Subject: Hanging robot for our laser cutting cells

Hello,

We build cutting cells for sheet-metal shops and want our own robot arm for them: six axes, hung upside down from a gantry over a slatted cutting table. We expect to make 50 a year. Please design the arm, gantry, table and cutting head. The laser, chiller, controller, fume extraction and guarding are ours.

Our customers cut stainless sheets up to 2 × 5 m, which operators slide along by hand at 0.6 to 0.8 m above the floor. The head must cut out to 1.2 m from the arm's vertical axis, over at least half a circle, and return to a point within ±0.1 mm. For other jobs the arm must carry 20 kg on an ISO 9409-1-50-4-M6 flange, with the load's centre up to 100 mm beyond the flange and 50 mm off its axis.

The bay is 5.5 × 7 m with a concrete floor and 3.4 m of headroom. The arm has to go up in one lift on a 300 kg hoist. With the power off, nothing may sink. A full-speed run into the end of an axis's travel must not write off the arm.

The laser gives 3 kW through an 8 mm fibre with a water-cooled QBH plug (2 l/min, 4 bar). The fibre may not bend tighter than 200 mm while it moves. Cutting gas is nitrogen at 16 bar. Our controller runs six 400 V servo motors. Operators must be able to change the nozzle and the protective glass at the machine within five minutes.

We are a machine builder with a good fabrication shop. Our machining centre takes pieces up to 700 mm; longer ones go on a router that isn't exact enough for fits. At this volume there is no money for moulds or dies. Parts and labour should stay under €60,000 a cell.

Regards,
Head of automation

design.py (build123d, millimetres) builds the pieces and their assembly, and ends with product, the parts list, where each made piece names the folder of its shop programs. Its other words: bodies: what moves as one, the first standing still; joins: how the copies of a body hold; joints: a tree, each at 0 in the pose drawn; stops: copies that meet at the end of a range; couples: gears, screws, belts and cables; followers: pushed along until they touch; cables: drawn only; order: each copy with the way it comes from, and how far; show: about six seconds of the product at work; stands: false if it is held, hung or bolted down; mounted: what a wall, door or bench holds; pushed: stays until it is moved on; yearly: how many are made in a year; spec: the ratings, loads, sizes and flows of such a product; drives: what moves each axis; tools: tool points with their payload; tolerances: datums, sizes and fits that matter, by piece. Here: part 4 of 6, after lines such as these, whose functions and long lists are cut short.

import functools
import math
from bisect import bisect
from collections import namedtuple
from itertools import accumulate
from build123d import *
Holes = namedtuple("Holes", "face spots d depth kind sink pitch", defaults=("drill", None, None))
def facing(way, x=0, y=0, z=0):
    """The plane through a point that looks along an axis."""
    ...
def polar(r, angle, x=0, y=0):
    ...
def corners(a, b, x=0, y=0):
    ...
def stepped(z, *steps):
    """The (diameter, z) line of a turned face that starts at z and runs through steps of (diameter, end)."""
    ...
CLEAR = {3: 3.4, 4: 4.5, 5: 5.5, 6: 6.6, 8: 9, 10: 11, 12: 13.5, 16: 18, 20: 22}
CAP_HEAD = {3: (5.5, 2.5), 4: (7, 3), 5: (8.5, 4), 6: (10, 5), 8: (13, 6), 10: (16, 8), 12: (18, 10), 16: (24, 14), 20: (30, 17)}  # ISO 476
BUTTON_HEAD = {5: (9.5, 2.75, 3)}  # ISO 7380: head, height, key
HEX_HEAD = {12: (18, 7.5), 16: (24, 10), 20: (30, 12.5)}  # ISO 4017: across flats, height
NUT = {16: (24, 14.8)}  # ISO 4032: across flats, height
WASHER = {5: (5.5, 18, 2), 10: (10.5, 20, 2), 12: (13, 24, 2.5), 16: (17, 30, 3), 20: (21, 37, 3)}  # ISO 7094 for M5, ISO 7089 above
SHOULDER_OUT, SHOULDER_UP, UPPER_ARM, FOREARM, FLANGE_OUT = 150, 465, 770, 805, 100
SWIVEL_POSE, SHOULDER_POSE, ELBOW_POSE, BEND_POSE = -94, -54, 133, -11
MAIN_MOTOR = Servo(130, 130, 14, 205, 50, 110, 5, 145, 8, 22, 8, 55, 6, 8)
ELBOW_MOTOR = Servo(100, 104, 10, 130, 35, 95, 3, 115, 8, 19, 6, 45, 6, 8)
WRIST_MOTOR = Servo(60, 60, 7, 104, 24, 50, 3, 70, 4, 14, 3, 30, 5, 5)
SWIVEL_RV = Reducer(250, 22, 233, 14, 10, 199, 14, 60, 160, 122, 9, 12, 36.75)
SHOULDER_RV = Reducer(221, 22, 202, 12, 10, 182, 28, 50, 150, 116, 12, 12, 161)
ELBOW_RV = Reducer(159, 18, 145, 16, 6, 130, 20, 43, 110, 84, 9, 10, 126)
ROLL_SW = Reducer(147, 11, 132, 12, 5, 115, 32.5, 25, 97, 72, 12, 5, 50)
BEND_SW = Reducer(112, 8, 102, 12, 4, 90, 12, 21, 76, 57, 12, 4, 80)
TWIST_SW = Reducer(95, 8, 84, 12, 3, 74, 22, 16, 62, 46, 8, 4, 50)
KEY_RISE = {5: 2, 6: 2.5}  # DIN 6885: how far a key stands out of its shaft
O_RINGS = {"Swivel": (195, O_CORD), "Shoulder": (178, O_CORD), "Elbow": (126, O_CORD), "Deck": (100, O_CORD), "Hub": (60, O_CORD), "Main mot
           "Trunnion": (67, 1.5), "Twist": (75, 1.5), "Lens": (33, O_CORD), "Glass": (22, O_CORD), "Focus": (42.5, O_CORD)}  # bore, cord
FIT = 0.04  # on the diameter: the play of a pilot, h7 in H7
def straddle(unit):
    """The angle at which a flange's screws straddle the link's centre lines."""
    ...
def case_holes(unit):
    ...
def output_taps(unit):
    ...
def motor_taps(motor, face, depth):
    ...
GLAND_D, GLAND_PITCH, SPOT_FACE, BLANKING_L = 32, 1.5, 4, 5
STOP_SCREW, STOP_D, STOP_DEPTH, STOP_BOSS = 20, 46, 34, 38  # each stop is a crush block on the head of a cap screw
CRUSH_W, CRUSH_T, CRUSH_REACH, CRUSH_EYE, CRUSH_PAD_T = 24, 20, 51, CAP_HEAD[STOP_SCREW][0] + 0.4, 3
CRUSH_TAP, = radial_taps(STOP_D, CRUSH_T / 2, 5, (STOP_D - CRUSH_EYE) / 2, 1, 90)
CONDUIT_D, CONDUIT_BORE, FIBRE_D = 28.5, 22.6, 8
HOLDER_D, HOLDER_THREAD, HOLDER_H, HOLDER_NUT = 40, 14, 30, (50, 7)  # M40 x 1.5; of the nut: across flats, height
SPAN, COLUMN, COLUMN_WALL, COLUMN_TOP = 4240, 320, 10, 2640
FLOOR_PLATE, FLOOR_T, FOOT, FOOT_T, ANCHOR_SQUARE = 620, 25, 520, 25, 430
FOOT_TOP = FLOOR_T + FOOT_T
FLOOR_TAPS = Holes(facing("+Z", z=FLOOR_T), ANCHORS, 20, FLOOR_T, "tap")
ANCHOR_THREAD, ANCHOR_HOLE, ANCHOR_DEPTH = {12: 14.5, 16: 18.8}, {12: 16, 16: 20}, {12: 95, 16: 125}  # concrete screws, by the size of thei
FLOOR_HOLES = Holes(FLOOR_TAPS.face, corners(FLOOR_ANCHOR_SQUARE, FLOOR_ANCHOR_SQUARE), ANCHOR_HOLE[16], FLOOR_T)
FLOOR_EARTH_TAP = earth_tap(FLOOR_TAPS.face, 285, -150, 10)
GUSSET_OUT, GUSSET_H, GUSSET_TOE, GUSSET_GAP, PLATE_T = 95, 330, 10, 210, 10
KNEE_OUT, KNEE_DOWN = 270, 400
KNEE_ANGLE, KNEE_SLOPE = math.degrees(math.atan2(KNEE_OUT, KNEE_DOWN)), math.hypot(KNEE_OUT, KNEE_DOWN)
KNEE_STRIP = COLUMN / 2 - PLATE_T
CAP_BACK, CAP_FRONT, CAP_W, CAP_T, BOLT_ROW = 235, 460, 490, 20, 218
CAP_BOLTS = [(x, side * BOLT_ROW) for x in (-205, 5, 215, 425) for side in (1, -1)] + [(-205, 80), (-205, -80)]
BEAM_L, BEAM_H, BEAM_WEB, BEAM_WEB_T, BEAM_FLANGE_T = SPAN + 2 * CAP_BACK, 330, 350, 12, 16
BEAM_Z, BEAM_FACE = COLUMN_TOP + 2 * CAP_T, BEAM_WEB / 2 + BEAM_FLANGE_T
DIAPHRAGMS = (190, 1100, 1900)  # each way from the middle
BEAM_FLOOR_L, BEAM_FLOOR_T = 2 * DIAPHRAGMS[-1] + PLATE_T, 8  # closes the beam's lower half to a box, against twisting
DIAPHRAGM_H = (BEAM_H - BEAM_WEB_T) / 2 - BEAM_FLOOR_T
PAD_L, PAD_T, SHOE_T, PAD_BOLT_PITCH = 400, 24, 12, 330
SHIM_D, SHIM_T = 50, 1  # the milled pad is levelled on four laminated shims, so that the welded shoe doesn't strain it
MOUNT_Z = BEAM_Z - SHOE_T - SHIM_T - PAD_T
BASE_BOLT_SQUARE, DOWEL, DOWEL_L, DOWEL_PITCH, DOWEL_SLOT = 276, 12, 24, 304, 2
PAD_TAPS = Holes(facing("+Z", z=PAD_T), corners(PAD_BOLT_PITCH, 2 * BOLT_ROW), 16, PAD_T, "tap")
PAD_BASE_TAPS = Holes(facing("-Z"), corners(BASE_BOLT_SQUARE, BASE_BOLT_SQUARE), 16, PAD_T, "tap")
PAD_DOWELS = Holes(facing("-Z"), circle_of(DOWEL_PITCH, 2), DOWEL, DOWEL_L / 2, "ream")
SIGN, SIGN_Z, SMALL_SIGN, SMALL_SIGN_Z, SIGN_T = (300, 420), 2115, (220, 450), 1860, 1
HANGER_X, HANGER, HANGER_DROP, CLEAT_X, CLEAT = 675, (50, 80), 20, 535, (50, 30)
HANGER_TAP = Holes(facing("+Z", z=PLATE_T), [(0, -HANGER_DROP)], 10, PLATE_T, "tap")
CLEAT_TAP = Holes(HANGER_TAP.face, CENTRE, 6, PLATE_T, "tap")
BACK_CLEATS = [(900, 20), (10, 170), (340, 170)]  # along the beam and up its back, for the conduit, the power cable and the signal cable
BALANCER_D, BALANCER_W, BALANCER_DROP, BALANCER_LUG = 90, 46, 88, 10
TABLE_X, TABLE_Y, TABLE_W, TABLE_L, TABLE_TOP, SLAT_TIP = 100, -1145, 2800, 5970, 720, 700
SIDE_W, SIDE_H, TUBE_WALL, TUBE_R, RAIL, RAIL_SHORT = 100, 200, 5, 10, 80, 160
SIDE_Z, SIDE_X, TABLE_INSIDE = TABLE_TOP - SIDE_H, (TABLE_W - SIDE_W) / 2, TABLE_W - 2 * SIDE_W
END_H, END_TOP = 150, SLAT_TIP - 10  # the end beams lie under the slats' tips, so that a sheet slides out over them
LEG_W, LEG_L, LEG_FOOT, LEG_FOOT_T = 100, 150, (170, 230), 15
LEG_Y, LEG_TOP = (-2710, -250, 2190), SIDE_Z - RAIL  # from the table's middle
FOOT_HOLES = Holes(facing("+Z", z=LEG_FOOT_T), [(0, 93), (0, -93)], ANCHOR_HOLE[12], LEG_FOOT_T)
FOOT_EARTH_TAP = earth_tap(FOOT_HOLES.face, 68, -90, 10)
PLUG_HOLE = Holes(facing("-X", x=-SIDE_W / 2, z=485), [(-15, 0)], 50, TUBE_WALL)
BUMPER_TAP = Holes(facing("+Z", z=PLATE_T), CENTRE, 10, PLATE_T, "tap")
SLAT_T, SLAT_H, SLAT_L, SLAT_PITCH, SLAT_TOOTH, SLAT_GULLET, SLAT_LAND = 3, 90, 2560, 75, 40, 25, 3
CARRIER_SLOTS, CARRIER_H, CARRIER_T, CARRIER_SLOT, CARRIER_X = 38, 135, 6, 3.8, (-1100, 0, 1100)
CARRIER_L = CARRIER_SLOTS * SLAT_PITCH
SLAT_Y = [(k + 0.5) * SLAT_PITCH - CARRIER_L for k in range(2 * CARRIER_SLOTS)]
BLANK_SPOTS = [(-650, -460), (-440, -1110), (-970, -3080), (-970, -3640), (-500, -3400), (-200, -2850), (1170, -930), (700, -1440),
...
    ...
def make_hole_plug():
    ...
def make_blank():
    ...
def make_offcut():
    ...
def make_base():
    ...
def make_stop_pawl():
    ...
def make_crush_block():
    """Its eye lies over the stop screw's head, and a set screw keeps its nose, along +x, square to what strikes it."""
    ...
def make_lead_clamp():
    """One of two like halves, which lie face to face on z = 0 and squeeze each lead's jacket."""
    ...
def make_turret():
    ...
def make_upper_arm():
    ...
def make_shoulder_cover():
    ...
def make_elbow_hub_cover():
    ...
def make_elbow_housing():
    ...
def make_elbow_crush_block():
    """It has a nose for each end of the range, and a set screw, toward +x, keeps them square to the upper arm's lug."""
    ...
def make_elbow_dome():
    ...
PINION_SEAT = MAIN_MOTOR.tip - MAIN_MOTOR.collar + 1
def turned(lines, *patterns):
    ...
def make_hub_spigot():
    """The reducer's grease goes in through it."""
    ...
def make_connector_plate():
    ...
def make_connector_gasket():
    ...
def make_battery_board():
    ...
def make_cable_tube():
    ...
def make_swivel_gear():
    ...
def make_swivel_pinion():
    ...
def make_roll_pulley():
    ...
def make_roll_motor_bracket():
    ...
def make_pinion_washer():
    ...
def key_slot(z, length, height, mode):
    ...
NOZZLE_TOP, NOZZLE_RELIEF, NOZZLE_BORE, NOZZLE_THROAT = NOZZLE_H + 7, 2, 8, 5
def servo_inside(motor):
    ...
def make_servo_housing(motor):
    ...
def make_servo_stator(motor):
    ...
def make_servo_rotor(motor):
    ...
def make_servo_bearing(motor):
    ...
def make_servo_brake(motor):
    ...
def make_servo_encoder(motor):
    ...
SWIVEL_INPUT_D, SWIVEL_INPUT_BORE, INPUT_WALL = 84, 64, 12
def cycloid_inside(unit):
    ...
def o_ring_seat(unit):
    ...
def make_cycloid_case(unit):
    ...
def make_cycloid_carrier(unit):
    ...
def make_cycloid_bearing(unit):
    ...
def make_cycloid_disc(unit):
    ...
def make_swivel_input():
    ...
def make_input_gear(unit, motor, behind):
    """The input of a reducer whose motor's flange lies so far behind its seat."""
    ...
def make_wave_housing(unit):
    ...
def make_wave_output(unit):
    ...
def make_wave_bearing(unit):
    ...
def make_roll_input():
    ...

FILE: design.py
@functools.cache
def make_mitre_gear():
    """The apex of its cones is at the origin."""
    m, cone = MITRE_MODULE, MITRE_MODULE * MITRE_TEETH / 2**0.5
    toe = 1 - 4 * m / cone
    flank = [(r, math.radians(flank_angle(m, 2 * cone / m, r, MITRE_BACKLASH))) for r in (cone + m * h for h in (-1.6, -0.8, -0.2, 0.4, 1))]
    heel = [Vector(r * math.cos(a) / 2**0.5, side * r * math.sin(a), (2 * cone - r * math.cos(a)) / 2**0.5) for side in (1, -1) for r, a in flank[::side]]
    tooth = Solid.make_loft([Wire.make_polygon([point * share for point in heel]) for share in (toe, 1)], ruled=True)
    root_d, root_z = (cone - 1.25 * m) * 2**0.5, (cone + 1.25 * m) / 2**0.5
    with BuildPart() as gear:
        turn([(22, MITRE_TOE), (22, root_z * toe + 1), (root_d * toe - 2, root_z * toe + 1), (root_d * toe, root_z * toe), (root_d, root_z), (root_d - 4, root_z + 2), (28, root_z + 2), (28, MITRE_BACK)], edge=0)
        with PolarLocations(0, MITRE_TEETH):
            add(tooth)
        keyed_bore(WRIST_MOTOR, MITRE_TOE, MITRE_BACK)
    return gear.part


def make_key():
    with BuildPart() as key:
        key_slot(0, KEY_L, WRIST_MOTOR.key, Mode.ADD)
    return key.part


@functools.cache
def make_inner_ring(bearing):
    return turned((stepped(0, (bearing[3], bearing[2])), stepped(0, (bearing[0], bearing[2])), 0))


@functools.cache
def make_outer_ring(bearing):
    return turned((stepped(0, (bearing[1], bearing[2])), stepped(0, (bearing[3] + 0.1, bearing[2])), 0))


def make_lip_seal(bore, d, wide):
    return turned(([(d, 0), (d, wide)], [(d - 4, 0), (d - 4, wide - 2), (bore + 6, wide - 2), (bore + 4, 1), (bore + 1, 1), (bore - 0.6, 2), (bore + 2, wide - 3), (bore + 2, wide)], 0))


@functools.cache
def make_o_ring(name):
    bore, cord = O_RINGS[name]
    with BuildPart() as seal:
        Torus((bore + cord) / 2, cord / 2)
    return seal.part


def make_stop_pad():
    return plate(CRUSH_T, CRUSH_T, CRUSH_PAD_T, r=2)


# ---- Bought: fasteners and fittings

THUMB_L = 16


def hexagon(across, z0, z1, mode=Mode.ADD):
    with BuildSketch(Plane.XY.offset(z0)) as outline:
        RegularPolygon(across / 2, 6, major_radius=False)
    extrude(outline.sketch, amount=z1 - z0, mode=mode)


@functools.cache
def make_screw(standard, d, length):
    with BuildPart() as screw:
        post(d, -length, 0)
        if standard == "ISO4026":
            hexagon(d / 2, -d / 2, 0, CUT)
        elif standard == "ISO4017":
            hexagon(HEX_HEAD[d][0], 0, HEX_HEAD[d][1])
        elif standard == "ISO7380":
            head, high, key = BUTTON_HEAD[d]
            turn([(head, 0), (head, high / 7), (0.8 * head, 0.65 * high), (1.25 * key, high)], edge=0)
            hexagon(key, high / 3, high, CUT)
        else:
            post(CAP_HEAD[d][0], 0, d)
            hexagon(CAP_HEAD[d][1], d / 2, d, CUT)
    return screw.part


@functools.cache
def make_washer(d):
    bore, outside, thick = WASHER[d]
    return turned((stepped(0, (outside, thick)), stepped(0, (bore, thick)), 0))


def make_nut(d):
    across, high = NUT[d]
    with BuildPart() as nut:
        hexagon(across, 0, high)
        post(d, 0, high, mode=CUT)
    return nut.part


def make_anchor(d, plate_t):
    """A concrete screw with a flanged head, without its length in the concrete."""
    with BuildPart() as anchor:
        post(ANCHOR_THREAD[d], -plate_t, 0)
        post(WASHER[d][1], 0, WASHER[d][2])
        hexagon(HEX_HEAD[d][0], 0, WASHER[d][2] + HEX_HEAD[d][1])
    return anchor.part


def make_shim():
    return turned((stepped(0, (SHIM_D, SHIM_T)), stepped(0, (WASHER[16][0], SHIM_T)), 0))


def make_pivot_screw():
    across, high, key = PIVOT_HEAD
    with BuildPart() as screw:
        turn(stepped(-PIVOT_THREAD, (PIVOT_SCREW, 0), (PIVOT_D - FIT, PIVOT_L), (across, PIVOT_L + high)))
        hexagon(key, PIVOT_L + high / 2, PIVOT_L + high, CUT)
    return screw.part


@functools.cache
def make_thumb_screw(length):
    return turned((stepped(-length, (4, 0), (8, 6), (16, 9.5)), []))


@functools.cache
def make_dowel(d, length):
    return turned((stepped(0, (d, length)), []))


def make_forearm_clamp():
    """A split rubber disc that is pressed into the tube's seat and squeezes each lead in its own hole. The coil pulls it against the shoulder."""
    with BuildPart() as grommet:
        post(FORE_SEAT + FORE_CLAMP_SQUEEZE, 0, GROMMET_T)
        for name, angle in FORE_LANES.items():
            post(LEADS[name][0] - COMB_SQUEEZE, 0, GROMMET_T, at=polar(COIL_R, angle), mode=CUT)
    return grommet.part


def make_edge_bush():
    return turned((stepped(-BUSH_L, (TUBE_BORE + 0.6, 0), (TUBE_D - 4, BUSH_LIP)), stepped(-BUSH_L, (BUSH_BORE, BUSH_LIP)), 0.8))


def make_edge_trim():
    """A rubber channel along z, whose legs point along x and grip the cheek's wall."""
    with BuildPart() as trim:
        slab(TRIM_LEG + TRIM_BACK, CHEEK_WALL + 2 * TRIM_WALL, TRIM_WALL / 2, -TRIM_L / 2, TRIM_L / 2, at=((TRIM_LEG - TRIM_BACK) / 2, 0))
        Box(TRIM_LEG, CHEEK_WALL - TRIM_GRIP, TRIM_L, align=(Align.MIN, Align.CENTER, Align.CENTER), mode=CUT)
    return trim.part


def make_blanking_plug(holes):
    return turned((stepped(-BLANKING_L / 2, (holes.d + 0.5, BLANKING_L / 2)), []))


@functools.cache
def make_standoff():
    return turned((stepped(0, (PANEL_STANDOFFS.d, STANDOFF)), stepped(0, (3, STANDOFF)), 0))


@functools.cache
def make_grease_plug():
    with BuildPart() as plug:
        turn(stepped(-8, (10, 0)))
        hexagon(5, -4, 0, CUT)
    return plug.part


HOSE_D, ELBOW_OUTLET, VENT_TAIL = 6, (18, 0, 12), 22


def make_hose_elbow():
    out, _, up = ELBOW_OUTLET
    with BuildPart() as elbow:
        post(10, -7, 0)
        hexagon(12, 0, 5)
        post(11, 5, up + 5.5)
        post(10.5, 0, out, facing("+X", z=up))
        post(4, -7, up + 2, mode=CUT)
        turn(stepped(0, (4, 6), (HOSE_D, out)), edge=0, face=facing("+X", z=up), mode=CUT)
    return elbow.part


def make_relief_vent():
    with BuildPart() as vent:
        turn(stepped(-VENT_TAIL, (8.5, -8), (10, 0), (12, 14)))
        hexagon(14, 0, 6)
        post(HOSE_D, -VENT_TAIL, -10, mode=CUT)
    return vent.part


GLAND_H, GLAND_THREAD, GLAND_HEX, GLAND_NUT_T = 38, 10, 41, 6


def make_cable_gland():
    with BuildPart() as gland:
        turn([*stepped(-GLAND_THREAD, (GLAND_D, 0), (GLAND_HEX - 1, 1), (36, 25), (GLAND_HEX - 2, 30)), (28, GLAND_H)], edge=0)
        hexagon(GLAND_HEX, 1, 8)
        hexagon(GLAND_HEX, 12, 25)
        turn(stepped(-GLAND_THREAD, (26, 14), (HARNESS_D, GLAND_H)), edge=0, mode=CUT)
    return gland.part


def make_gland_nut():
    with BuildPart() as nut:
        hexagon(GLAND_HEX, 0, GLAND_NUT_T)
        post(GLAND_D, 0, GLAND_NUT_T, mode=CUT)
    return nut.part


def make_conduit_gland():
    """Its two halves snap together round the conduit, with their ribs in its corrugations; drawn as one."""
    with BuildPart() as gland:
        turn([*stepped(-HOLDER_THREAD, (HOLDER_D, 0), (HOLDER_D + 2, HOLDER_H - 6)), (HOLDER_D - 2, HOLDER_H)], edge=0)
        hexagon(HOLDER_NUT[0], 0, 8)
        post(CONDUIT_D, -HOLDER_THREAD, HOLDER_H, mode=CUT)
    return gland.part


def make_conduit_nut():
    with BuildPart() as nut:
        hexagon(HOLDER_NUT[0], 0, HOLDER_NUT[1])
        post(HOLDER_D, 0, HOLDER_NUT[1], mode=CUT)
    return nut.part


GUIDE_EYE, GUIDE_L, GUIDE_GRIP = (-36, 28), 30, 16
GUIDE_SPINS = (0, 20)  # the conduit's guide is turned on its screw, and leads it in one arc to the outrigger


def make_fibre_guide(half):
    """The foot, or the cap that is hinged to it and snaps shut over the conduit. The eye's mouths are flared."""
    (across, up), eye = GUIDE_EYE, facing("+X", 0, *GUIDE_EYE)
    with BuildPart() as guide:
        post(24, 0, GUIDE_GRIP)
        block(-10, 10, 0, across, 8, GUIDE_GRIP)
        post(CONDUIT_D + 12, -GUIDE_L / 2, GUIDE_L / 2, eye)
        block(-6, 6, across - CONDUIT_D / 2 - 10, across + CONDUIT_D / 2 + 10, up - 4, up + 4)
        flare = [(CONDUIT_D + 9, GUIDE_L / 2), (CONDUIT_D + 4, GUIDE_L / 3), (CONDUIT_D + 2, GUIDE_L / 8)]
        turn([(d, -z) for d, z in flare] + flare[::-1], edge=0, face=eye, mode=CUT)
        post(CLEAR[8], 0, GUIDE_GRIP, mode=CUT)
        split(bisect_by=Plane.XY.offset(up), keep=half)
    return guide.part


CLIP_LEGS, CLIP_WALL, CLIP_W = 1.6, 2.3, 15
MOTOR_PAIR, POWER_D, SIGNAL_D = LEADS["motor 1"][0] + LEADS["encoder 1"][0], 20, 12


def clip_eye(d):
    return -d / 2 - 9, 0, d / 2 + CLIP_WALL


def make_p_clip(d):
    """Its screw is at the origin, and the cable runs along y."""
    x, _, z = clip_eye(d)
    with BuildPart() as clip:
        slab(7 - x, CLIP_W, 3, 0, CLIP_LEGS, at=((x + 7) / 2, 0))
        post(d + 2 * CLIP_WALL, -CLIP_W / 2, CLIP_W / 2, facing("+Y", x, z=z))
        post(d, -CLIP_W, CLIP_W, facing("+Y", x, z=z), mode=CUT)
        post(6.4, 0, CLIP_LEGS, mode=CUT)
    return clip.part


SOCKET_T, SOCKET_BACK, SOCKET_FACE = 4, 18, 14


def make_power_socket():
    with BuildPart() as socket:
        slab(*POWER_SOCKET, 4, 0, SOCKET_T)
        slab(POWER_CUT[0] + 6, POWER_SOCKET[1], 4, 0, 28)
        slab(POWER_CUT[0] - 1, POWER_CUT[1] - 1, 3, -SOCKET_BACK, 0)
        slab(POWER_CUT[0] - 2, POWER_CUT[1] - 1, 2, SOCKET_FACE, 28, mode=CUT)
        drill(Holes(facing("+Z", z=SOCKET_T), corners(*POWER_SCREWS), CLEAR[4], SOCKET_T))
    return socket.part


def make_signal_socket():
    with BuildPart() as socket:
        slab(SIGNAL_FLANGE, SIGNAL_FLANGE, 5, 0, SOCKET_T)
        turn(stepped(-SOCKET_BACK, (SIGNAL_CUT - 2, 0), (44.4, 23)))
        post(38, SOCKET_FACE, 23, mode=CUT)
        drill(Holes(facing("+Z", z=SOCKET_T), corners(*SIGNAL_SCREWS), 3.7, SOCKET_T))
    return socket.part


def make_earth_lug():
    with BuildPart() as lug:
        post(10, 0, 1)
        block(-2.5, 2.5, 0, 8, 0, 1)
        block(-2.5, 2.5, 8, 18, 0, 5)
        post(5.3, 0, 1, mode=CUT)
    return lug.part


# ---- Bought: parts of the head


def make_breakaway():
    with BuildPart() as holder:
        turn(stepped(0, (BREAKAWAY_D, 22), (BREAKAWAY_D - 6, 24), (BREAKAWAY_D, BREAKAWAY_L)))
        post(ADAPTER_BORE - 0.1, -3, 0)
        drill(*BREAKAWAY_TAPS, *BREAKAWAY_DOWELS)
    return holder.part


@functools.cache
def make_lens():
    return turned((stepped(0, (LENS_D, LENS_T)), []))  # in its mounting ring


def make_cover_glass():
    return turned((stepped(0, (GLASS_D, GLASS_T)), []))


def make_face_seal():
    """A thin PTFE jacket that opens toward the gas, round a spring; drawn free, so its lip stands into the drawer."""
    bore, (d, high) = FACE_SEAL[0], FACE_SEAL_FREE
    return turned((stepped(0, (d, high)), stepped(0, (bore, FACE_SEAL_LIP), (d - 2 * FACE_SEAL_LIP, high - FACE_SEAL_LIP), (bore, high)), 0))


def make_ceramic_ring():
    return turned((stepped(NOZZLE_H, (SNOUT_D, CERAMIC_TOP), (CERAMIC_THREAD, CERAMIC_TOP + 7)), stepped(NOZZLE_H, (NOZZLE_THREAD, NOZZLE_TOP + 1), (10, CERAMIC_TOP + 7))))


def make_fibre_socket():  # QBH
    return turned((stepped(-3, (APERTURE - 0.1, 0), (FIBRE_PCD + 10, 6), (34, FIBRE_SOCKET_L - 16), (40, FIBRE_SOCKET_L)), stepped(-3, (20, FIBRE_SOCKET_L))),
                  Holes(facing("+Z", z=6), SLIDE_TAPS.spots, CLEAR[4], 6))


WATER_PORT, WATER_Z, WATER_TAIL = 26, 19, 20  # the plug's water block: its ports look up on +y and down on -y


def make_fibre_plug():
    with BuildPart() as plug:
        turn([*stepped(-FIBRE_PLUG_IN, (20, 0), (28, 12), (22, FIBRE_PLUG_L - 25)), (19, FIBRE_PLUG_L)])
        slab(14, 2 * WATER_PORT + 12, 6, WATER_Z - 6, WATER_Z + 6)
        for way in (1, -1):
            port = facing("+Z" if way > 0 else "-Z", y=way * WATER_PORT, z=WATER_Z)
            post(9, 0, WATER_TAIL, port)
            turn(stepped(-2, (4, 8), (HOSE_D, WATER_TAIL)), edge=0, face=port, mode=CUT)
        post(5, -WATER_PORT - 3, WATER_PORT + 3, facing("+Y", z=WATER_Z), mode=CUT)  # the jacket round the fibre's end
    return plug.part


def make_height_amplifier():
    with BuildPart() as box:
        slab(*AMPLIFIER[:2], 4, 0, AMPLIFIER[2])
        drill(Holes(facing("+Z", z=AMPLIFIER[2]), HEAD_AMPLIFIER_TAPS.spots, CLEAR[4], AMPLIFIER[2], "drill", (8, 4)))
    return box.part


def make_gas_fitting():
    with BuildPart() as fitting:
        turn(stepped(-5, (5, 0), (7.5, 18)))
        hexagon(8, 0, 5)
        hexagon(10, 9, 18)
        turn(stepped(-5, (3, 8), (6, 18)), edge=0, mode=CUT)
    return fitting.part


# ---- Where the pieces lie


def on(way, x=0, y=0, z=0, spin=0):
    return Location(facing(way, x, y, z)) * Rot(0, 0, spin)


def over(frames, *patterns, grip=0):
    """The places over each hole of the patterns, in each frame, grip above their face."""
    return [frame * Location(holes.face) * Pos(x, y, grip) for frame in (frames if isinstance(frames, list) else [frames]) for holes in patterns for x, y in holes.spots]


def within(frames, places):
    return [frame * place for frame in frames for place in places]


HALF_TURN = [Location(), Rot(0, 0, 180)]
COLUMNS = within(HALF_TURN, [Pos(-SPAN / 2, 0, 0)])
COLUMN_HALVES = within(COLUMNS, within(HALF_TURN, [Pos(0, -COLUMN / 2, FOOT_TOP)]))
FOOT_GUSSETS = within(COLUMNS, [Rot(0, 0, 90 * k) * on("-Y", COLUMN / 2, (side * GUSSET_GAP + PLATE_T) / 2, FOOT_TOP) for k in range(4) for side in (1, -1)])
KNEE_SIDES = within(COLUMNS, [on("-Y", COLUMN / 2, y, COLUMN_TOP) for y in (COLUMN / 2, PLATE_T - COLUMN / 2)])
KNEE_STRIPS = within(COLUMNS, [Pos(COLUMN / 2, side * KNEE_STRIP / 2, COLUMN_TOP - KNEE_DOWN) * Rot(0, KNEE_ANGLE, 0) for side in (1, -1)])
CAP_PLATES = within([Pos(0, 0, COLUMN_TOP), Pos(0, 0, COLUMN_TOP + CAP_T)], COLUMNS)
CAP_NUTS = within(COLUMNS, [Pos(x, y, BEAM_Z + WASHER[16][2]) for x, y in CAP_BOLTS])
BEAM_FLANGES = [Pos(-BEAM_L / 2, side * (BEAM_WEB + BEAM_FLANGE_T) / 2, BEAM_Z + BEAM_H / 2) * Rot(0, 90, 0) for side in (-1, 1)]
BEAM_DIAPHRAGMS = [on("+X", side * x - PLATE_T / 2, 0, BEAM_Z + BEAM_FLOOR_T + DIAPHRAGM_H / 2) for x in DIAPHRAGMS for side in (-1, 1)]
PAD, BRACKET_ON_BEAM = Pos(0, 0, MOUNT_Z), on("-Y", HANGER_X, -BEAM_FACE, BEAM_Z)
BALANCER = over(BRACKET_ON_BEAM, HANGER_TAP)[0]
CLEATS = [on("-Y", CLEAT_X, -BEAM_FACE, BEAM_Z + CLEAT[1]), *(on("+Y", x, BEAM_FACE, BEAM_Z + z) for x, z in BACK_CLEATS)]

TABLE = Pos(TABLE_X, TABLE_Y, 0)
SIDE_BEAMS = [TABLE * on("+Y", side * SIDE_X, -TABLE_L / 2, SIDE_Z + SIDE_H / 2, 90 + 90 * side) for side in (-1, 1)]
END_BEAMS = [TABLE * on("+X", -TABLE_INSIDE / 2, side * (TABLE_L - SIDE_W) / 2, END_TOP - END_H / 2) for side in (-1, 1)]
RAILS = [TABLE * on("+Y", side * SIDE_X, (RAIL_SHORT - TABLE_L) / 2, SIDE_Z - RAIL / 2, 90 + 90 * side) for side in (-1, 1)]
CROSS_MEMBERS = [TABLE * on("+X", RAIL / 2 - SIDE_X, y, SIDE_Z - RAIL / 2) for y in LEG_Y]
LEG_FEET = [TABLE * Pos(side * SIDE_X, y, 0) for side in (-1, 1) for y in LEG_Y]
LEGS = within(LEG_FEET, [Pos(0, 0, LEG_FOOT_T)])
LEG_GUSSETS = [foot * Rot(0, 0, spin) * on("+Y", out, -PLATE_T / 2, LEG_TOP) for k, foot in enumerate(LEG_FEET) for spin, out in ((90, LEG_L / 2), (-90, LEG_L / 2), (180 * (k // len(LEG_Y)), LEG_W / 2))]
END_PLATES = [TABLE * on(way, side * SIDE_X, y, SIDE_Z + SIDE_H / 2) for way, y in (("-Y", -TABLE_L / 2), ("+Y", TABLE_L / 2)) for side in (-1, 1)]
CARRIERS = [TABLE * on("+X", x - CARRIER_T / 2, y, SIDE_Z) for y in (-CARRIER_L, 0) for x in CARRIER_X]
SLATS = [TABLE * on("-Y", -SLAT_L / 2, y + SLAT_T / 2, SLAT_TIP - SLAT_H) for y in SLAT_Y]
BLANKS = [Pos(x, y, SLAT_TIP) for x, y in BLANK_SPOTS]
OFFCUTS = [Pos(x, y, SLAT_TIP) * Rot(0, 0, spin) for x, y, spin in OFFCUT_SPOTS]

BASE = on("-Z", z=MOUNT_Z, spin=90)
TURRET = BASE * Rot(0, 0, SWIVEL_POSE) * Rot(90, 0, 0)
ARM = TURRET * Pos(SHOULDER_OUT, SHOULDER_UP, 0) * Rot(0, 0, 90 - SHOULDER_POSE)
ELBOW = ARM * Pos(UPPER_ARM, 0, 0) * Rot(0, 0, -ELBOW_POSE)
FORE = ELBOW * on("+X", TUBE_START)
WRIST = ELBOW * Pos(FOREARM, 0, 0) * Rot(0, 0, BEND_POSE)
CROSS = WRIST * on("-Z")
FLANGE = WRIST * on("+X", TWIST_SEAT + TWIST_SW.rise)
ADAPTER = FLANGE * Pos(0, 0, FLANGE_T)
BREAKAWAY = ADAPTER * Pos(0, 0, ADAPTER_L) * Rot(0, 0, 90)
HEAD = WRIST * on("-Y", FLANGE_OUT + HEAD_OUT, HEAD_MOUNT)

GASKET = BASE * Location(BASE_PANEL_TAPS.face)
PLATE = GASKET * Pos(0, 0, GASKET_SQUEEZED)
BOARD_AT = PLATE * on("-Z", *BOARD_SPOT, PANEL_T - STANDOFF)
POWER_AT, SIGNAL_AT, (VENT,) = PLATE * Pos(*POWER_SPOT, PANEL_T), PLATE * Pos(*SIGNAL_SPOT, PANEL_T), over(PLATE, PANEL_VENT)
COMBS = within([BASE * Pos(COMB_X, 0, BASE_FLANGE + COMB[2])], [Rot(0, 180, 0), Location()])
PAWL, (PIVOT,) = BASE * Pos(PAWL_X, 0, BOX_H + PIVOT_PLAY / 2), over(BASE, BASE_PIVOT_TAP, grip=-BASE_PIVOT_TAP.sink[1])

# Each reducer's case, then its output
CYCLOIDS = {"Swivel": (SWIVEL_RV, TURRET * on("-Y", y=TURRET_SEAT), BASE * on("-Z", z=TURRET_SEAT)),
            "Shoulder": (SHOULDER_RV, TURRET * on("+Z", SHOULDER_OUT, SHOULDER_UP, SHOULDER_SEAT, straddle(SHOULDER_RV)), ARM * Pos(0, 0, SHOULDER_SEAT)),
            "Elbow": (ELBOW_RV, ELBOW * on("+Z", z=ELBOW_SEAT, spin=straddle(ELBOW_RV)), ARM * Pos(UPPER_ARM, 0, ELBOW_SEAT))}
WAVES = {"Roll": (ROLL_SW, ELBOW * on("+X", ROLL_SEAT, spin=straddle(ROLL_SW)), ELBOW * on("+X", ROLL_SEAT)),
         "Bend": (BEND_SW, ELBOW * on("-Z", FOREARM, z=BEND_FLOOR + BEND_SW.flange), WRIST * on("-Z", z=BEND_FLOOR + BEND_SW.flange)),
         "Twist": (TWIST_SW, WRIST * on("+X", TWIST_SEAT, spin=straddle(TWIST_SW)), WRIST * on("+X", TWIST_SEAT, spin=180 / TWIST_SW.out_n))}
UNIT, CASE, OUTPUT = ({axis: row[k] for axis, row in (CYCLOIDS | WAVES).items()} for k in range(3))

# The motors' flanges, for axes 1 to 6
MAIN_MOTORS = [TURRET * on("-Y", y=PAD_TOP, z=-GEAR_CENTRES, spin=-90), TURRET * Pos(SHOULDER_OUT, SHOULDER_UP, MOTOR_2_SEAT)]
ELBOW_MOTORS = [ELBOW * on("+Z", z=MOTOR_3_SEAT, spin=90)]
WRIST_MOTORS = [ELBOW * on("+X", MOTOR_4_FACE, ROLL_CENTRES), ELBOW * Pos(MOTOR_5_X, 0, LEDGE_Z), ELBOW * on("-Z", MOTOR_6_X, z=-LEDGE_Z)]
SWIVEL_ROTOR = MAIN_MOTORS[0] * Rot(0, 0, 180)  # a tooth of the pinion points at the gear
GEAR = TURRET * on("+Y", y=GEAR_SEAT, spin=180 / GEAR_TEETH)
SWIVEL_INPUT = CASE["Swivel"] * Rot(0, 0, -180 / GEAR_TEETH)
SHOULDER_INPUT, ELBOW_INPUT = MAIN_MOTORS[1] * Pos(0, 0, SHOULDER_SEAT - MOTOR_2_SEAT), ELBOW_MOTORS[0] * Pos(0, 0, ELBOW_SEAT - MOTOR_3_SEAT)
TWIST_GEAR = WRIST * on("+X", spin=180 / MITRE_TEETH)
ROLL_WHEEL = OUTPUT["Roll"] * Pos(0, 0, -ROLL_INPUT_END - ROLL_PULLEY_W)
PULLEYS = [*within(WRIST_MOTORS, [Pos(0, 0, PULLEY_OUT)]), ELBOW * Pos(FOREARM, 0, PULLEY_Z), CROSS * Pos(0, 0, PULLEY_Z)]
MITRES = [CROSS, TWIST_GEAR]
SHAFT_WASHERS = within(PULLEYS[3:], [Pos(0, 0, PULLEY_HUB)]) + within(MITRES, [on("-Z", z=MITRE_TOE)])

PINION_WASHER = SWIVEL_ROTOR * Pos(0, 0, MAIN_MOTOR.collar + PINION_SEAT)
EARTH_LUGS = [over(frame, tap)[0] * Rot(0, 0, spin) for frame, tap, spin in (
    (PLATE, PANEL_EARTH_TAP, 0), (TURRET, TURRET_EARTH_TAP, 0), (ELBOW, ELBOW_EARTH_TAP, -90), (ELBOW, WRIST_EARTH_TAP, 0),
    (BASE, BASE_EARTH_TAP, 90), (ARM, ARM_EARTH_TAP, -90), (COLUMNS[1], FLOOR_EARTH_TAP, 180), (LEG_FEET[-1], FOOT_EARTH_TAP, 180))]
CARRIER = ELBOW * on("-Z", FOREARM, z=-BEND_FLOOR)
CROSS_BEARINGS = [CROSS * Pos(0, 0, z) for z in CROSS_Z]
BELT_COVERS = [ELBOW, ELBOW * Rot(180, 0, 0)]
HUB_COVERS = [ARM * Pos(hub.x, 0, hub.top) for hub in HUBS]
STOPS = over(TURRET, TURRET_STOP_TAPS) + over(ELBOW, ELBOW_STOP_TAP) + over(BASE, BASE_STOP_TAPS)
CRUSH_BLOCKS = [stop * Pos(0, 0, CRUSH_T / 2) * Rot(0, 0, heading) * Rot(180 * flipped, 0, 0) * Pos(0, 0, -CRUSH_T / 2) for stop, heading, flipped in zip(
    STOPS[:2] + STOPS[3:], [angle - side * 90 for side, angle in SHOULDER_STOP_ANGLES.items()] + [PAWL_FLANK - 90, 90 - PAWL_FLANK], (0, 1, 1, 0))]
STOP_PADS = within(CRUSH_BLOCKS, [on("+X", CRUSH_REACH, z=CRUSH_T / 2)])
HUB_SPIGOTS = [ARM * Pos(hub.x, 0, hub.seat + recess.depth) for hub, recess in zip(HUBS, ARM_RECESSES)]
GREASE_PLUGS = over(TURRET, TURRET_PLUGS, grip=-4) + over(TURRET, SHOULDER_PORT) + over(HUB_SPIGOTS, HUB_SPIGOT_PORT) + over(ELBOW, ELBOW_PORT) + over(WRIST, *BODY_PORTS, grip=-1)
TOOLING_PLUGS = ([ARM * Pos(*spot, walls[k]) for k in (0, 1) for spot, walls in zip(ARM_TOOLING.spots, ARM_TOOLING_WALLS)] + over(ELBOW, ELBOW_TOOLING, grip=-BLANKING_L / 2)
                 + [place for holes in WRIST_TOOLING for place in over(ELBOW, holes, grip=FORK_GAP / 2 + BLANKING_L - WRIST_SIDE)[1:]]
                 + [place for holes in ARM_HUB_TOOLING for place in over(ARM, holes, grip=BLANKING_L / 2 - holes.depth)])
GLANDS = [*over(TURRET, TURRET_GLAND), *(cover * Pos(0, 0, hub.cowl) for cover, hub in zip(HUB_COVERS, HUBS)), *over(ELBOW, ELBOW_GLAND)]
CLAMPS = [place * Rot(0, 0, spin) for place, spin in zip(over(ARM, *ARM_CLAMP_TAPS, grip=-SPOT_FACE), GUIDE_SPINS)]
CLIPS = over(CLEATS[1:], CLEAT_TAP) + [place * Rot(0, 0, spin) for place, spin in zip(over(TURRET, TURRET_CLIP_TAPS), (120, 90))]
HEAD_PLATE_AT, FIBRE_SOCKET, AMPLIFIER_AT = BREAKAWAY * Pos(0, 0, BREAKAWAY_L), HEAD * Pos(0, 0, SLIDE_TOP), HEAD * Location(HEAD_AMPLIFIER_TAPS.face)
FIBRE_PLUG, (GAS_FITTING,) = FIBRE_SOCKET * Pos(0, 0, FIBRE_SOCKET_L), over(HEAD, SNOUT_GAS_PORT, grip=-SNOUT_GAS_PORT.sink[1])
HOSE_ELBOWS = [over(BASE, BASE_VENT)[0] * Rot(0, 0, VENT_ANGLE), *over(HEAD_PLATE_AT, *HEAD_PLATE_PORTS)]
FRONT_AT, (FOCUS_LOCK,) = HEAD * Location(DRAWER_TAPS.face), over(HEAD, BARREL_LOCK_TAP, grip=LOCK_L - BARREL_LOCK_TAP.depth - FIT / 2)
POSTS, YOKE = [HEAD * Pos(x, y, YOKE_Z - POST_L) for x, y in YOKE_HOLES.spots], HEAD * Pos(0, 0, YOKE_Z)
EAR, OUTRIGGER = FORE * Pos(0, 0, FORE_L - FORE_FLANGE_T - EAR_T), TURRET * on("-Y", OUTRIGGER_SPOT[0], OUTRIGGER_SPOT[1] + OUTRIGGER_DROP, OUTRIGGER_Z)
HOLDERS = [YOKE * Pos(0, 0, YOKE_T), EAR * on("+Y", -EAR_OUT, EAR_SIDE, EAR_AHEAD), OUTRIGGER * on("-Z", *OUTRIGGER_EYE)]
HOLDER_NUTS = [holder * on("-Z", z=-t) for holder, t in zip(HOLDERS, (YOKE_T, EAR_T, OUTRIGGER_T))]
TOOL_DOWELS = over(FLANGE, FLANGE_DOWEL, grip=-6) + over(BREAKAWAY, *BREAKAWAY_DOWELS, grip=-6) + over(HEAD, HEAD_MOUNT_DOWELS, grip=-6)


def in_recesses(frame, *recesses):
    return [over(frame, recess, grip=-recess.depth / 2)[0] for recess in recesses]


def servo_bearings(motor, frames):
    inside = servo_inside(motor)
    return within(frames, [Pos(0, 0, inside.front), Pos(0, 0, inside.rear - inside.bearing_w)])


def main_bearings(axis):
    inside = cycloid_inside(UNIT[axis])
    return [OUTPUT[axis] * Pos(0, 0, z - inside.bearing_w) for z in (inside.low, inside.top)]


def cycloid_discs(axis):
    inside = cycloid_inside(UNIT[axis])
    return [OUTPUT[axis] * Pos(0, 0, inside.low + 0.5), OUTPUT[axis] * on("+Z", z=(inside.low + inside.high) / 2 + 0.5, spin=180)]


def case_screws(axis):
    return over(CASE[axis], case_holes(UNIT[axis]))


def output_screws(axis, grip):
    return over(OUTPUT[axis], output_taps(UNIT[axis]), grip=grip)


def motor_screws(motor, frames):
    return over(frames, motor_taps(motor, facing("-Z"), 0), grip=motor.flange)


# Each set of screws: standard, thread, length, the body that they are in (or one for each), and their places
CAP, BUTTON, BOLT, GRUB = "ISO4762", "ISO7380", "ISO4017", "ISO4026"
Screws = namedtuple("Screws", "standard d length body places")
SCREWS = {
    "Foot bolt": Screws(BOLT, 20, 50, "frame", over(COLUMNS, FLOOR_TAPS, grip=FOOT_T + WASHER[20][2])),
    "Cap plate bolt": Screws(BOLT, 16, 60, "frame", within(COLUMNS, [on("-Z", x, y, COLUMN_TOP) for x, y in CAP_BOLTS])),
    "Pad bolt": Screws(BOLT, 16, 35, "frame", over(PAD, PAD_TAPS, grip=SHIM_T + SHOE_T + WASHER[16][2])),
    "Base screw": Screws(CAP, 16, 45, "frame", over(PAD, PAD_BASE_TAPS, grip=BASE_FLANGE)),
    "Balancer screw": Screws(CAP, 10, 20, "frame", [BALANCER * Pos(0, 0, BALANCER_LUG)]),
    "Bumper screw": Screws(CAP, 10, 30, "frame", over(END_PLATES[:2], BUMPER_TAP, grip=20)),
    "Connector plate screw": Screws(CAP, 5, 12, "frame", over(BASE, BASE_PANEL_TAPS, grip=GASKET_SQUEEZED + PANEL_T)),
    "Connector screw": Screws(CAP, 4, 8, "frame", over(PLATE, PANEL_POWER_TAPS, grip=SOCKET_T)),
    "Receptacle screw": Screws(CAP, 3, 8, "frame", over(PLATE, PANEL_SIGNAL_TAPS, grip=SOCKET_T)),
    "Lead clamp screw": Screws(CAP, 5, 30, "frame", over(BASE, BASE_COMB_TAPS, grip=2 * COMB[2])),
    "Clip screw": Screws(CAP, 6, 10, ["frame"] * 3 + ["turret"] * 2, within(CLIPS, [Pos(0, 0, CLIP_LEGS)])),
    "Board screw": Screws(CAP, 3, 8, "frame", [BOARD_AT * Pos(x, y, BOARD_T) for x, y in corners(*BOARD_HOLES)]),
    "Earth screw": Screws(CAP, 5, 6, ["frame", "turret", "elbow", "forearm", "frame", "upper arm", "frame", "frame"], within(EARTH_LUGS, [Pos(0, 0, 1)])),
    "Swivel carrier screw": Screws(CAP, 12, 35, "frame", output_screws("Swivel", DECK_T)),
    "Swivel case screw": Screws(CAP, 10, 40, "turret", case_screws("Swivel")),
    "Swivel gear screw": Screws(CAP, 6, 20, "swivel gear", over(GEAR, GEAR_HOLES)),
    "Pinion screw": Screws(CAP, 8, 20, "swivel rotor", [PINION_WASHER * Pos(0, 0, PINION_WASHER_T)]),
    "Main motor screw": Screws(CAP, 8, 25, "turret", motor_screws(MAIN_MOTOR, MAIN_MOTORS)),
    "Shoulder case screw": Screws(CAP, 10, 40, "turret", case_screws("Shoulder")),
    "Input gear screw": Screws(CAP, 8, 30, ["shoulder rotor", "elbow rotor"], [at * Pos(0, 0, motor.tip + 1 + INPUT_WALL) for at, motor in ((MAIN_MOTORS[1], MAIN_MOTOR), (ELBOW_MOTORS[0], ELBOW_MOTOR))]),
    "Stop screw": Screws(CAP, STOP_SCREW, 30, ["turret", "turret", "elbow", "frame", "frame"], STOPS),
    "Crush block screw": Screws(GRUB, 5, 8, ["turret"] * 2 + ["frame"] * 2 + ["elbow"], over(CRUSH_BLOCKS, CRUSH_TAP) + over(STOPS[2], ELBOW_CRUSH_TAP)),
    "Shoulder carrier screw": Screws(CAP, 12, 40, "upper arm", output_screws("Shoulder", SHOULDER_HUB.plate + WASHER[12][2])),
    "Elbow carrier screw": Screws(CAP, 10, 35, "upper arm", output_screws("Elbow", ELBOW_HUB.plate + WASHER[10][2])),
    "Hub cover screw": Screws(BUTTON, 5, 10, "upper arm", over(ARM, *ARM_COVER_TAPS, grip=HUB_COVER_T)),
    "Fibre clamp screw": Screws(CAP, 8, 30, "upper arm", within(CLAMPS, [Pos(0, 0, GUIDE_GRIP)])),
    "Elbow case screw": Screws(CAP, 6, 35, "elbow", case_screws("Elbow")),
    "Elbow motor screw": Screws(CAP, 8, 20, "elbow", motor_screws(ELBOW_MOTOR, ELBOW_MOTORS)),
    "Roll case screw": Screws(CAP, 5, 20, "elbow", case_screws("Roll")),
    "Roll pulley screw": Screws(CAP, 4, 20, "roll input", over(ROLL_WHEEL, ROLL_PULLEY_HOLES)),
    "Wrist motor screw": Screws(CAP, 4, 12, ["elbow"] * 4 + ["forearm"] * 8, motor_screws(WRIST_MOTOR, WRIST_MOTORS)),
    "Shaft end screw": Screws(BUTTON, 5, 10, ["bend input", "cross shaft", "cross shaft", "twist input"], within(SHAFT_WASHERS, [Pos(0, 0, WASHER[5][2])])),
    "Pulley set screw": Screws(GRUB, 4, 5, ["roll rotor"] * 2 + ["bend rotor"] * 2 + ["twist rotor"] * 2,
                               [over(pulley, tap, grip=5 + rise - tap.depth)[0] for pulley in PULLEYS[:3] for tap, rise in zip(PULLEY_TAPS, (KEY_RISE[WRIST_MOTOR.key], -FIT / 4))]),
    "Bracket screw": Screws(CAP, 5, 12, "elbow", over(ELBOW, ELBOW_BRACKET_TAPS, grip=BRACKET_T)),
    "Elbow cover screw": Screws(CAP, 4, 16, "elbow", over(ELBOW, ELBOW_DOME_TAPS, grip=2 * COVER_GRIP)),
    "Roll output screw": Screws(CAP, 5, 20, "forearm", output_screws("Roll", FORE_WEB)),
    "Forearm screw": Screws(CAP, 6, 20, "forearm", [place for k, place in enumerate(over(ELBOW, WRIST_TUBE_TAPS, grip=FORE_FLANGE_T)) if k not in EAR_SCREWS]),
    "Ear screw": Screws(CAP, 6, 25, "forearm", [EAR * on("-Z", x, y) for x, y in EAR_HOLES.spots]),
    "Outrigger screw": Screws(CAP, 8, 20, "turret", over(OUTRIGGER, OUTRIGGER_HOLES)),
    "Motor plate screw": Screws(CAP, 5, 16, "forearm", over(ELBOW, *WRIST_PLATE_TAPS, grip=MOTOR_PLATE_T)),
    "Fork screw": Screws(CAP, 4, 16, "forearm", over(ELBOW, *WRIST_SEAT_TAPS, grip=BEND_SW.flange)),
    "Belt cover screw": Screws(CAP, 4, 12, "forearm", over(ELBOW, *WRIST_COVER_TAPS, grip=COVER_GRIP)),
    "Bend output screw": Screws(CAP, 4, 16, "wrist", output_screws("Bend", BODY_OUTPUT_HOLES.depth)),
    "Trunnion screw": Screws(CAP, 4, 12, "wrist", over(CROSS, TRUNNION_HOLES)),
    "Wrist cap screw": Screws(CAP, 3, 20, "wrist", over(WRIST, BODY_TWIST_TAPS, grip=TWIST_SW.flange + CAP_GRIP)),
    "Tool flange screw": Screws(CAP, 4, 16, "flange", over(FLANGE, FLANGE_HOLES, grip=-FLANGE_HOLES.sink[1])),
    "Adapter screw": Screws(CAP, 6, 20, "flange", over(ADAPTER, ADAPTER_HOLES)),
    "Breakaway screw": Screws(CAP, 6, 20, "flange", over(BREAKAWAY, *BREAKAWAY_TAPS[:1], grip=ADAPTER_FLANGE) + over(BREAKAWAY, *BREAKAWAY_TAPS[1:], grip=HEAD_PLATE_T - HEAD_PLATE_HOLES.sink[1])),
    "Head plate screw": Screws(CAP, 5, 16, "flange", over(HEAD, HEAD_MOUNT_TAPS, grip=HEAD_PLATE_T - HEAD_PLATE_BODY_HOLES.sink[1])),
    "Nozzle tube screw": Screws(CAP, 4, 20, "flange", over(HEAD, HEAD_END_TAPS[0], grip=SNOUT_FLANGE_T)),
    "Barrel screw": Screws(CAP, 4, 16, "flange", over(HEAD, HEAD_END_TAPS[1], grip=BARREL_HOLES.depth)),
    "Fibre socket screw": Screws(CAP, 4, 12, "focus", over(HEAD, SLIDE_TAPS, grip=6)),
    "Centring screw": Screws(GRUB, 4, 16, "flange", over(HEAD, *HEAD_CENTRING_TAPS, grip=16 - (HEAD_D - LENS_D) / 2)),
    "Focus ring screw": Screws(GRUB, 4, 8, "focus ring", over(HEAD, *RING_TAPS, grip=0.3)),
    "Key screw": Screws(GRUB, 3, 8, "flange", over(HEAD, BARREL_KEY_TAP, grip=0.3)),
    "Amplifier screw": Screws(CAP, 4, 25, "flange", over(HEAD, HEAD_AMPLIFIER_TAPS, grip=AMPLIFIER[2] - 4)),
    "Drawer front screw": Screws(CAP, 3, 10, "flange", over(FRONT_AT, FRONT_HOLES[1])),
    "Post stud": Screws(GRUB, 6, 20, "flange", within(POSTS, [Pos(0, 0, 11)])),
    "Yoke screw": Screws(CAP, 6, 16, "flange", over(YOKE, YOKE_HOLES)),
}


def copies(piece, places):
    return [place * piece for place in places]


def screws(name):
    return copies(make_screw(*SCREWS[name][:3]), SCREWS[name].places)


if __name__ == "__main__":
    assembly = Compound(children=[
        *copies(make_floor_plate(), COLUMNS),  # Floor plate
        *copies(make_anchor(16, FLOOR_T), over(COLUMNS, FLOOR_HOLES)),  # Floor anchor
        *copies(make_foot_plate(), within(COLUMNS, [Pos(0, 0, FLOOR_T)])),  # Foot plate
        *copies(make_column_half(), COLUMN_HALVES),  # Column half
        *copies(make_foot_gusset(), FOOT_GUSSETS),  # Foot gusset
        *copies(make_knee_side(), KNEE_SIDES),  # Knee side
        *copies(make_knee_strip(), KNEE_STRIPS),  # Knee strip
        *copies(make_cap_plate(), CAP_PLATES),  # Cap plate
        *copies(make_washer(20), over(COLUMNS, FLOOR_TAPS, grip=FOOT_T)),  # Foot washer
        *copies(make_washer(16), within(CAP_NUTS, [Pos(0, 0, -WASHER[16][2])])),  # Cap plate washer
        *copies(make_nut(16), CAP_NUTS),  # Cap plate nut
        *copies(make_beam_flange(), BEAM_FLANGES),  # Beam flange
        on("+X", -BEAM_L / 2, 0, BEAM_Z + BEAM_H / 2) * make_beam_web(),  # Beam web-1

        *copies(make_diaphragm(), BEAM_DIAPHRAGMS[:-2]),  # Diaphragm
        *copies(make_diaphragm(), BEAM_DIAPHRAGMS[-2:]),  # End diaphragm
        on("+X", -BEAM_FLOOR_L / 2, 0, BEAM_Z + BEAM_FLOOR_T / 2) * make_beam_floor(),  # Beam floor-1
        PAD * Pos(0, 0, PAD_T + SHIM_T) * make_pad_shoe(),  # Pad shoe-1
        *copies(make_shim(), over(PAD, PAD_TAPS)),  # Pad shim
        *copies(make_washer(16), over(PAD, PAD_TAPS, grip=SHIM_T + SHOE_T)),  # Pad washer
        PAD * make_robot_pad(),  # Robot pad-1
        *copies(make_dowel(DOWEL, DOWEL_L), over(PAD, PAD_DOWELS, grip=-DOWEL_L / 2)),  # Base dowel
        on("-Y", -SPAN / 2, -COLUMN / 2, SIGN_Z) * make_warning_sign(),  # Warning sign-1
        on("-Y", SPAN / 2, -COLUMN / 2, SMALL_SIGN_Z) * make_small_sign(),  # Small sign-1
        BRACKET_ON_BEAM * make_hanger_bracket(),  # Hanger bracket-1
        *copies(make_lead_cleat(), CLEATS),  # Lead cleat
        CLIPS[0] * make_p_clip(CONDUIT_D),  # Beam clip-1
        CLIPS[1] * make_p_clip(POWER_D),  # Power clip-1
        CLIPS[2] * make_p_clip(SIGNAL_D),  # Signal clip-1
        BALANCER * make_balancer(),  # Spring balancer-1
        *copies(make_side_beam(), SIDE_BEAMS),  # Side beam
        *copies(make_end_beam(), END_BEAMS),  # End beam
        *copies(make_rail(), RAILS),  # Table rail
        *copies(make_cross_member(), CROSS_MEMBERS),  # Cross member
        *copies(make_leg(), LEGS),  # Table leg
        *copies(make_leg_foot(), LEG_FEET),  # Table foot
        *copies(make_anchor(12, LEG_FOOT_T), over(LEG_FEET, FOOT_HOLES)),  # Table anchor
        *copies(make_leg_gusset(), LEG_GUSSETS),  # Table gusset
        *copies(make_end_plate(), END_PLATES),  # End plate
        *copies(make_slat_carrier(), CARRIERS),  # Slat carrier
        *copies(make_slat(), SLATS),  # Slat
        *copies(make_end_bumper(), over(END_PLATES[:2], BUMPER_TAP)),  # End bumper
        *copies(make_hole_plug(), over(SIDE_BEAMS, PLUG_HOLE)),  # Hole plug
        *copies(make_blank(), BLANKS),  # Cut blank
        *copies(make_offcut(), OFFCUTS),  # Offcut
        BASE * make_base(),  # Base-1
        GASKET * make_connector_gasket(),  # Connector gasket-1
        PLATE * make_connector_plate(),  # Connector plate-1
        POWER_AT * make_power_socket(),  # Power connector-1
        SIGNAL_AT * make_signal_socket(),  # Signal connector-1
        VENT * make_relief_vent(),  # Relief vent-1
        *copies(make_hose_elbow(), HOSE_ELBOWS),  # Hose elbow
        PAWL * make_stop_pawl(),  # Stop pawl-1
        PIVOT * make_pivot_screw(),  # Pawl screw-1
        *copies(make_standoff(), within(over(PLATE, PANEL_STANDOFFS), [on("-Z")])),  # Standoff
        BOARD_AT * make_battery_board(),  # Battery board-1
        *copies(make_earth_lug(), EARTH_LUGS),  # Earth lug
        BASE * Pos(0, 0, DECK_SEAT) * make_cable_tube(),  # Cable tube-1
        *copies(make_lead_clamp(), COMBS),  # Lead clamp
        *copies(make_edge_bush(), [BASE * Pos(0, 0, TUBE_TOP), BASE * on("-Z", z=DECK_SEAT - TUBE_COLLAR_T)]),  # Edge bush
        *copies(make_blanking_plug(BASE_TOOLING), over(BASE, BASE_TOOLING, BASE_COMB_ACCESS, grip=-BLANKING_L / 2)),  # Deck plug
        *copies(make_o_ring("Deck"), in_recesses(BASE, BASE_RECESS)),  # Deck O-ring
        TURRET * make_turret(),  # Turret-1
        TURRET * on("+Y", y=SEAL_LOW) * make_lip_seal(*SEAL),  # Lip seal-1
        *copies(make_p_clip(MOTOR_PAIR), CLIPS[3:]),  # Motor lead clip
        TURRET * on("+X", WINDOW_X, WINDOW_SILL, CHEEK_WALL / 2 - CHEEK_NEAR) * make_edge_trim(),  # Edge trim-1
        *copies(make_grease_plug(), GREASE_PLUGS),  # Grease plug
        *copies(make_o_ring("Main motor"), in_recesses(TURRET, TURRET_MOTOR_1_RECESS, TURRET_MOTOR_2_RECESS)),  # Main motor O-ring
        *copies(make_o_ring("Elbow motor"), in_recesses(ELBOW, ELBOW_MOTOR_RECESS)),  # Elbow motor O-ring
        STOPS[2] * make_elbow_crush_block(),  # Elbow crush block-1
        *copies(make_crush_block(), CRUSH_BLOCKS),  # Crush block
        *copies(make_stop_pad(), STOP_PADS),  # Stop pad
        *copies(make_cable_gland(), GLANDS),  # Cable gland
        CASE["Swivel"] * make_cycloid_case(SWIVEL_RV),  # Swivel reducer case-1
        OUTPUT["Swivel"] * make_cycloid_carrier(SWIVEL_RV),  # Swivel reducer carrier-1
        *copies(make_cycloid_bearing(SWIVEL_RV), main_bearings("Swivel")),  # Swivel main bearing
        *copies(make_cycloid_disc(SWIVEL_RV), cycloid_discs("Swivel")),  # Swivel cycloid disc
        SWIVEL_INPUT * make_swivel_input(),  # Swivel reducer input-1
        CASE["Swivel"] * Pos(0, 0, o_ring_seat(SWIVEL_RV)[1]) * make_o_ring("Swivel"),  # Swivel O-ring-1
        CASE["Shoulder"] * make_cycloid_case(SHOULDER_RV),  # Shoulder reducer case-1
        OUTPUT["Shoulder"] * make_cycloid_carrier(SHOULDER_RV),  # Shoulder reducer carrier-1
        *copies(make_cycloid_bearing(SHOULDER_RV), main_bearings("Shoulder")),  # Shoulder main bearing
        *copies(make_cycloid_disc(SHOULDER_RV), cycloid_discs("Shoulder")),  # Shoulder cycloid disc
        SHOULDER_INPUT * make_input_gear(SHOULDER_RV, MAIN_MOTOR, SHOULDER_SEAT - MOTOR_2_SEAT),  # Shoulder reducer input-1
        CASE["Shoulder"] * Pos(0, 0, o_ring_seat(SHOULDER_RV)[1]) * make_o_ring("Shoulder"),  # Shoulder O-ring-1
        CASE["Elbow"] * make_cycloid_case(ELBOW_RV),  # Elbow reducer case-1
        OUTPUT["Elbow"] * make_cycloid_carrier(ELBOW_RV),  # Elbow reducer carrier-1
        *copies(make_cycloid_bearing(ELBOW_RV), main_bearings("Elbow")),  # Elbow main bearing
        *copies(make_cycloid_disc(ELBOW_RV), cycloid_discs("Elbow")),  # Elbow cycloid disc
        ELBOW_INPUT * make_input_gear(ELBOW_RV, ELBOW_MOTOR, ELBOW_SEAT - MOTOR_3_SEAT),  # Elbow reducer input-1
        CASE["Elbow"] * Pos(0, 0, o_ring_seat(ELBOW_RV)[1]) * make_o_ring("Elbow"),  # Elbow O-ring-1
        GEAR * make_swivel_gear(),  # Swivel gear-1
        SWIVEL_ROTOR * Pos(0, 0, MAIN_MOTOR.collar) * make_swivel_pinion(),  # Swivel pinion-1
        PINION_WASHER * make_pinion_washer(),  # Pinion washer-1
        *copies(make_servo_housing(MAIN_MOTOR), MAIN_MOTORS),  # Main motor housing
        *copies(make_servo_stator(MAIN_MOTOR), MAIN_MOTORS),  # Main motor stator
        *copies(make_servo_rotor(MAIN_MOTOR), [SWIVEL_ROTOR, MAIN_MOTORS[1]]),  # Main motor rotor
        *copies(make_servo_brake(MAIN_MOTOR), MAIN_MOTORS),  # Main motor brake
        *copies(make_servo_encoder(MAIN_MOTOR), MAIN_MOTORS),  # Main motor encoder
        *copies(make_servo_bearing(MAIN_MOTOR), servo_bearings(MAIN_MOTOR, MAIN_MOTORS)),  # Main motor bearing
        *copies(make_servo_housing(ELBOW_MOTOR), ELBOW_MOTORS),  # Elbow motor housing
        *copies(make_servo_stator(ELBOW_MOTOR), ELBOW_MOTORS),  # Elbow motor stator
        *copies(make_servo_rotor(ELBOW_MOTOR), ELBOW_MOTORS),  # Elbow motor rotor
        *copies(make_servo_brake(ELBOW_MOTOR), ELBOW_MOTORS),  # Elbow motor brake
        *copies(make_servo_encoder(ELBOW_MOTOR), ELBOW_MOTORS),  # Elbow motor encoder
        *copies(make_servo_bearing(ELBOW_MOTOR), servo_bearings(ELBOW_MOTOR, ELBOW_MOTORS)),  # Elbow motor bearing
        *copies(make_servo_housing(WRIST_MOTOR), WRIST_MOTORS),  # Wrist motor housing
        *copies(make_servo_stator(WRIST_MOTOR), WRIST_MOTORS),  # Wrist motor stator
        *copies(make_servo_rotor(WRIST_MOTOR), WRIST_MOTORS),  # Wrist motor rotor
        *copies(make_servo_brake(WRIST_MOTOR), WRIST_MOTORS),  # Wrist motor brake
        *copies(make_servo_encoder(WRIST_MOTOR), WRIST_MOTORS),  # Wrist motor encoder
        *copies(make_servo_bearing(WRIST_MOTOR), servo_bearings(WRIST_MOTOR, WRIST_MOTORS)),  # Wrist motor bearing
        ARM * make_upper_arm(),  # Upper arm-1
        HUB_COVERS[0] * make_shoulder_cover(),  # Shoulder cover-1
        *copies(make_gland_nut(), within(GLANDS[1:3], [Pos(0, 0, -COWL_WALL - GLAND_NUT_T)])),  # Gland nut
        HUB_COVERS[1] * make_elbow_hub_cover(),  # Elbow hub cover-1
        *copies(make_o_ring("Hub"), in_recesses(ARM, *ARM_RECESSES)),  # Hub O-ring
        *copies(make_hub_spigot(), HUB_SPIGOTS),  # Hub spigot
        *copies(make_washer(12), output_screws("Shoulder", SHOULDER_HUB.plate)),  # Shoulder washer
        *copies(make_washer(10), output_screws("Elbow", ELBOW_HUB.plate)),  # Elbow washer
        *copies(make_blanking_plug(ARM_TOOLING), TOOLING_PLUGS),  # Tooling plug
        *copies(make_fibre_guide(Keep.BOTTOM), CLAMPS),  # Fibre clamp
        *copies(make_fibre_guide(Keep.TOP), CLAMPS),  # Fibre clamp cap
        ELBOW * make_elbow_housing(),  # Elbow housing-1
        ELBOW * make_elbow_dome(),  # Elbow cover-1
        WRIST_MOTORS[0] * make_roll_motor_bracket(),  # Roll motor bracket-1
        ROLL_WHEEL * make_roll_pulley(),  # Roll pulley-1
        CASE["Roll"] * make_wave_housing(ROLL_SW),  # Roll reducer housing-1
        OUTPUT["Roll"] * make_wave_output(ROLL_SW),  # Roll flexspline-1
        OUTPUT["Roll"] * make_wave_bearing(ROLL_SW),  # Roll crossed roller bearing-1
        OUTPUT["Roll"] * make_roll_input(),  # Roll wave generator-1
        CASE["Bend"] * make_wave_housing(BEND_SW),  # Bend reducer housing-1
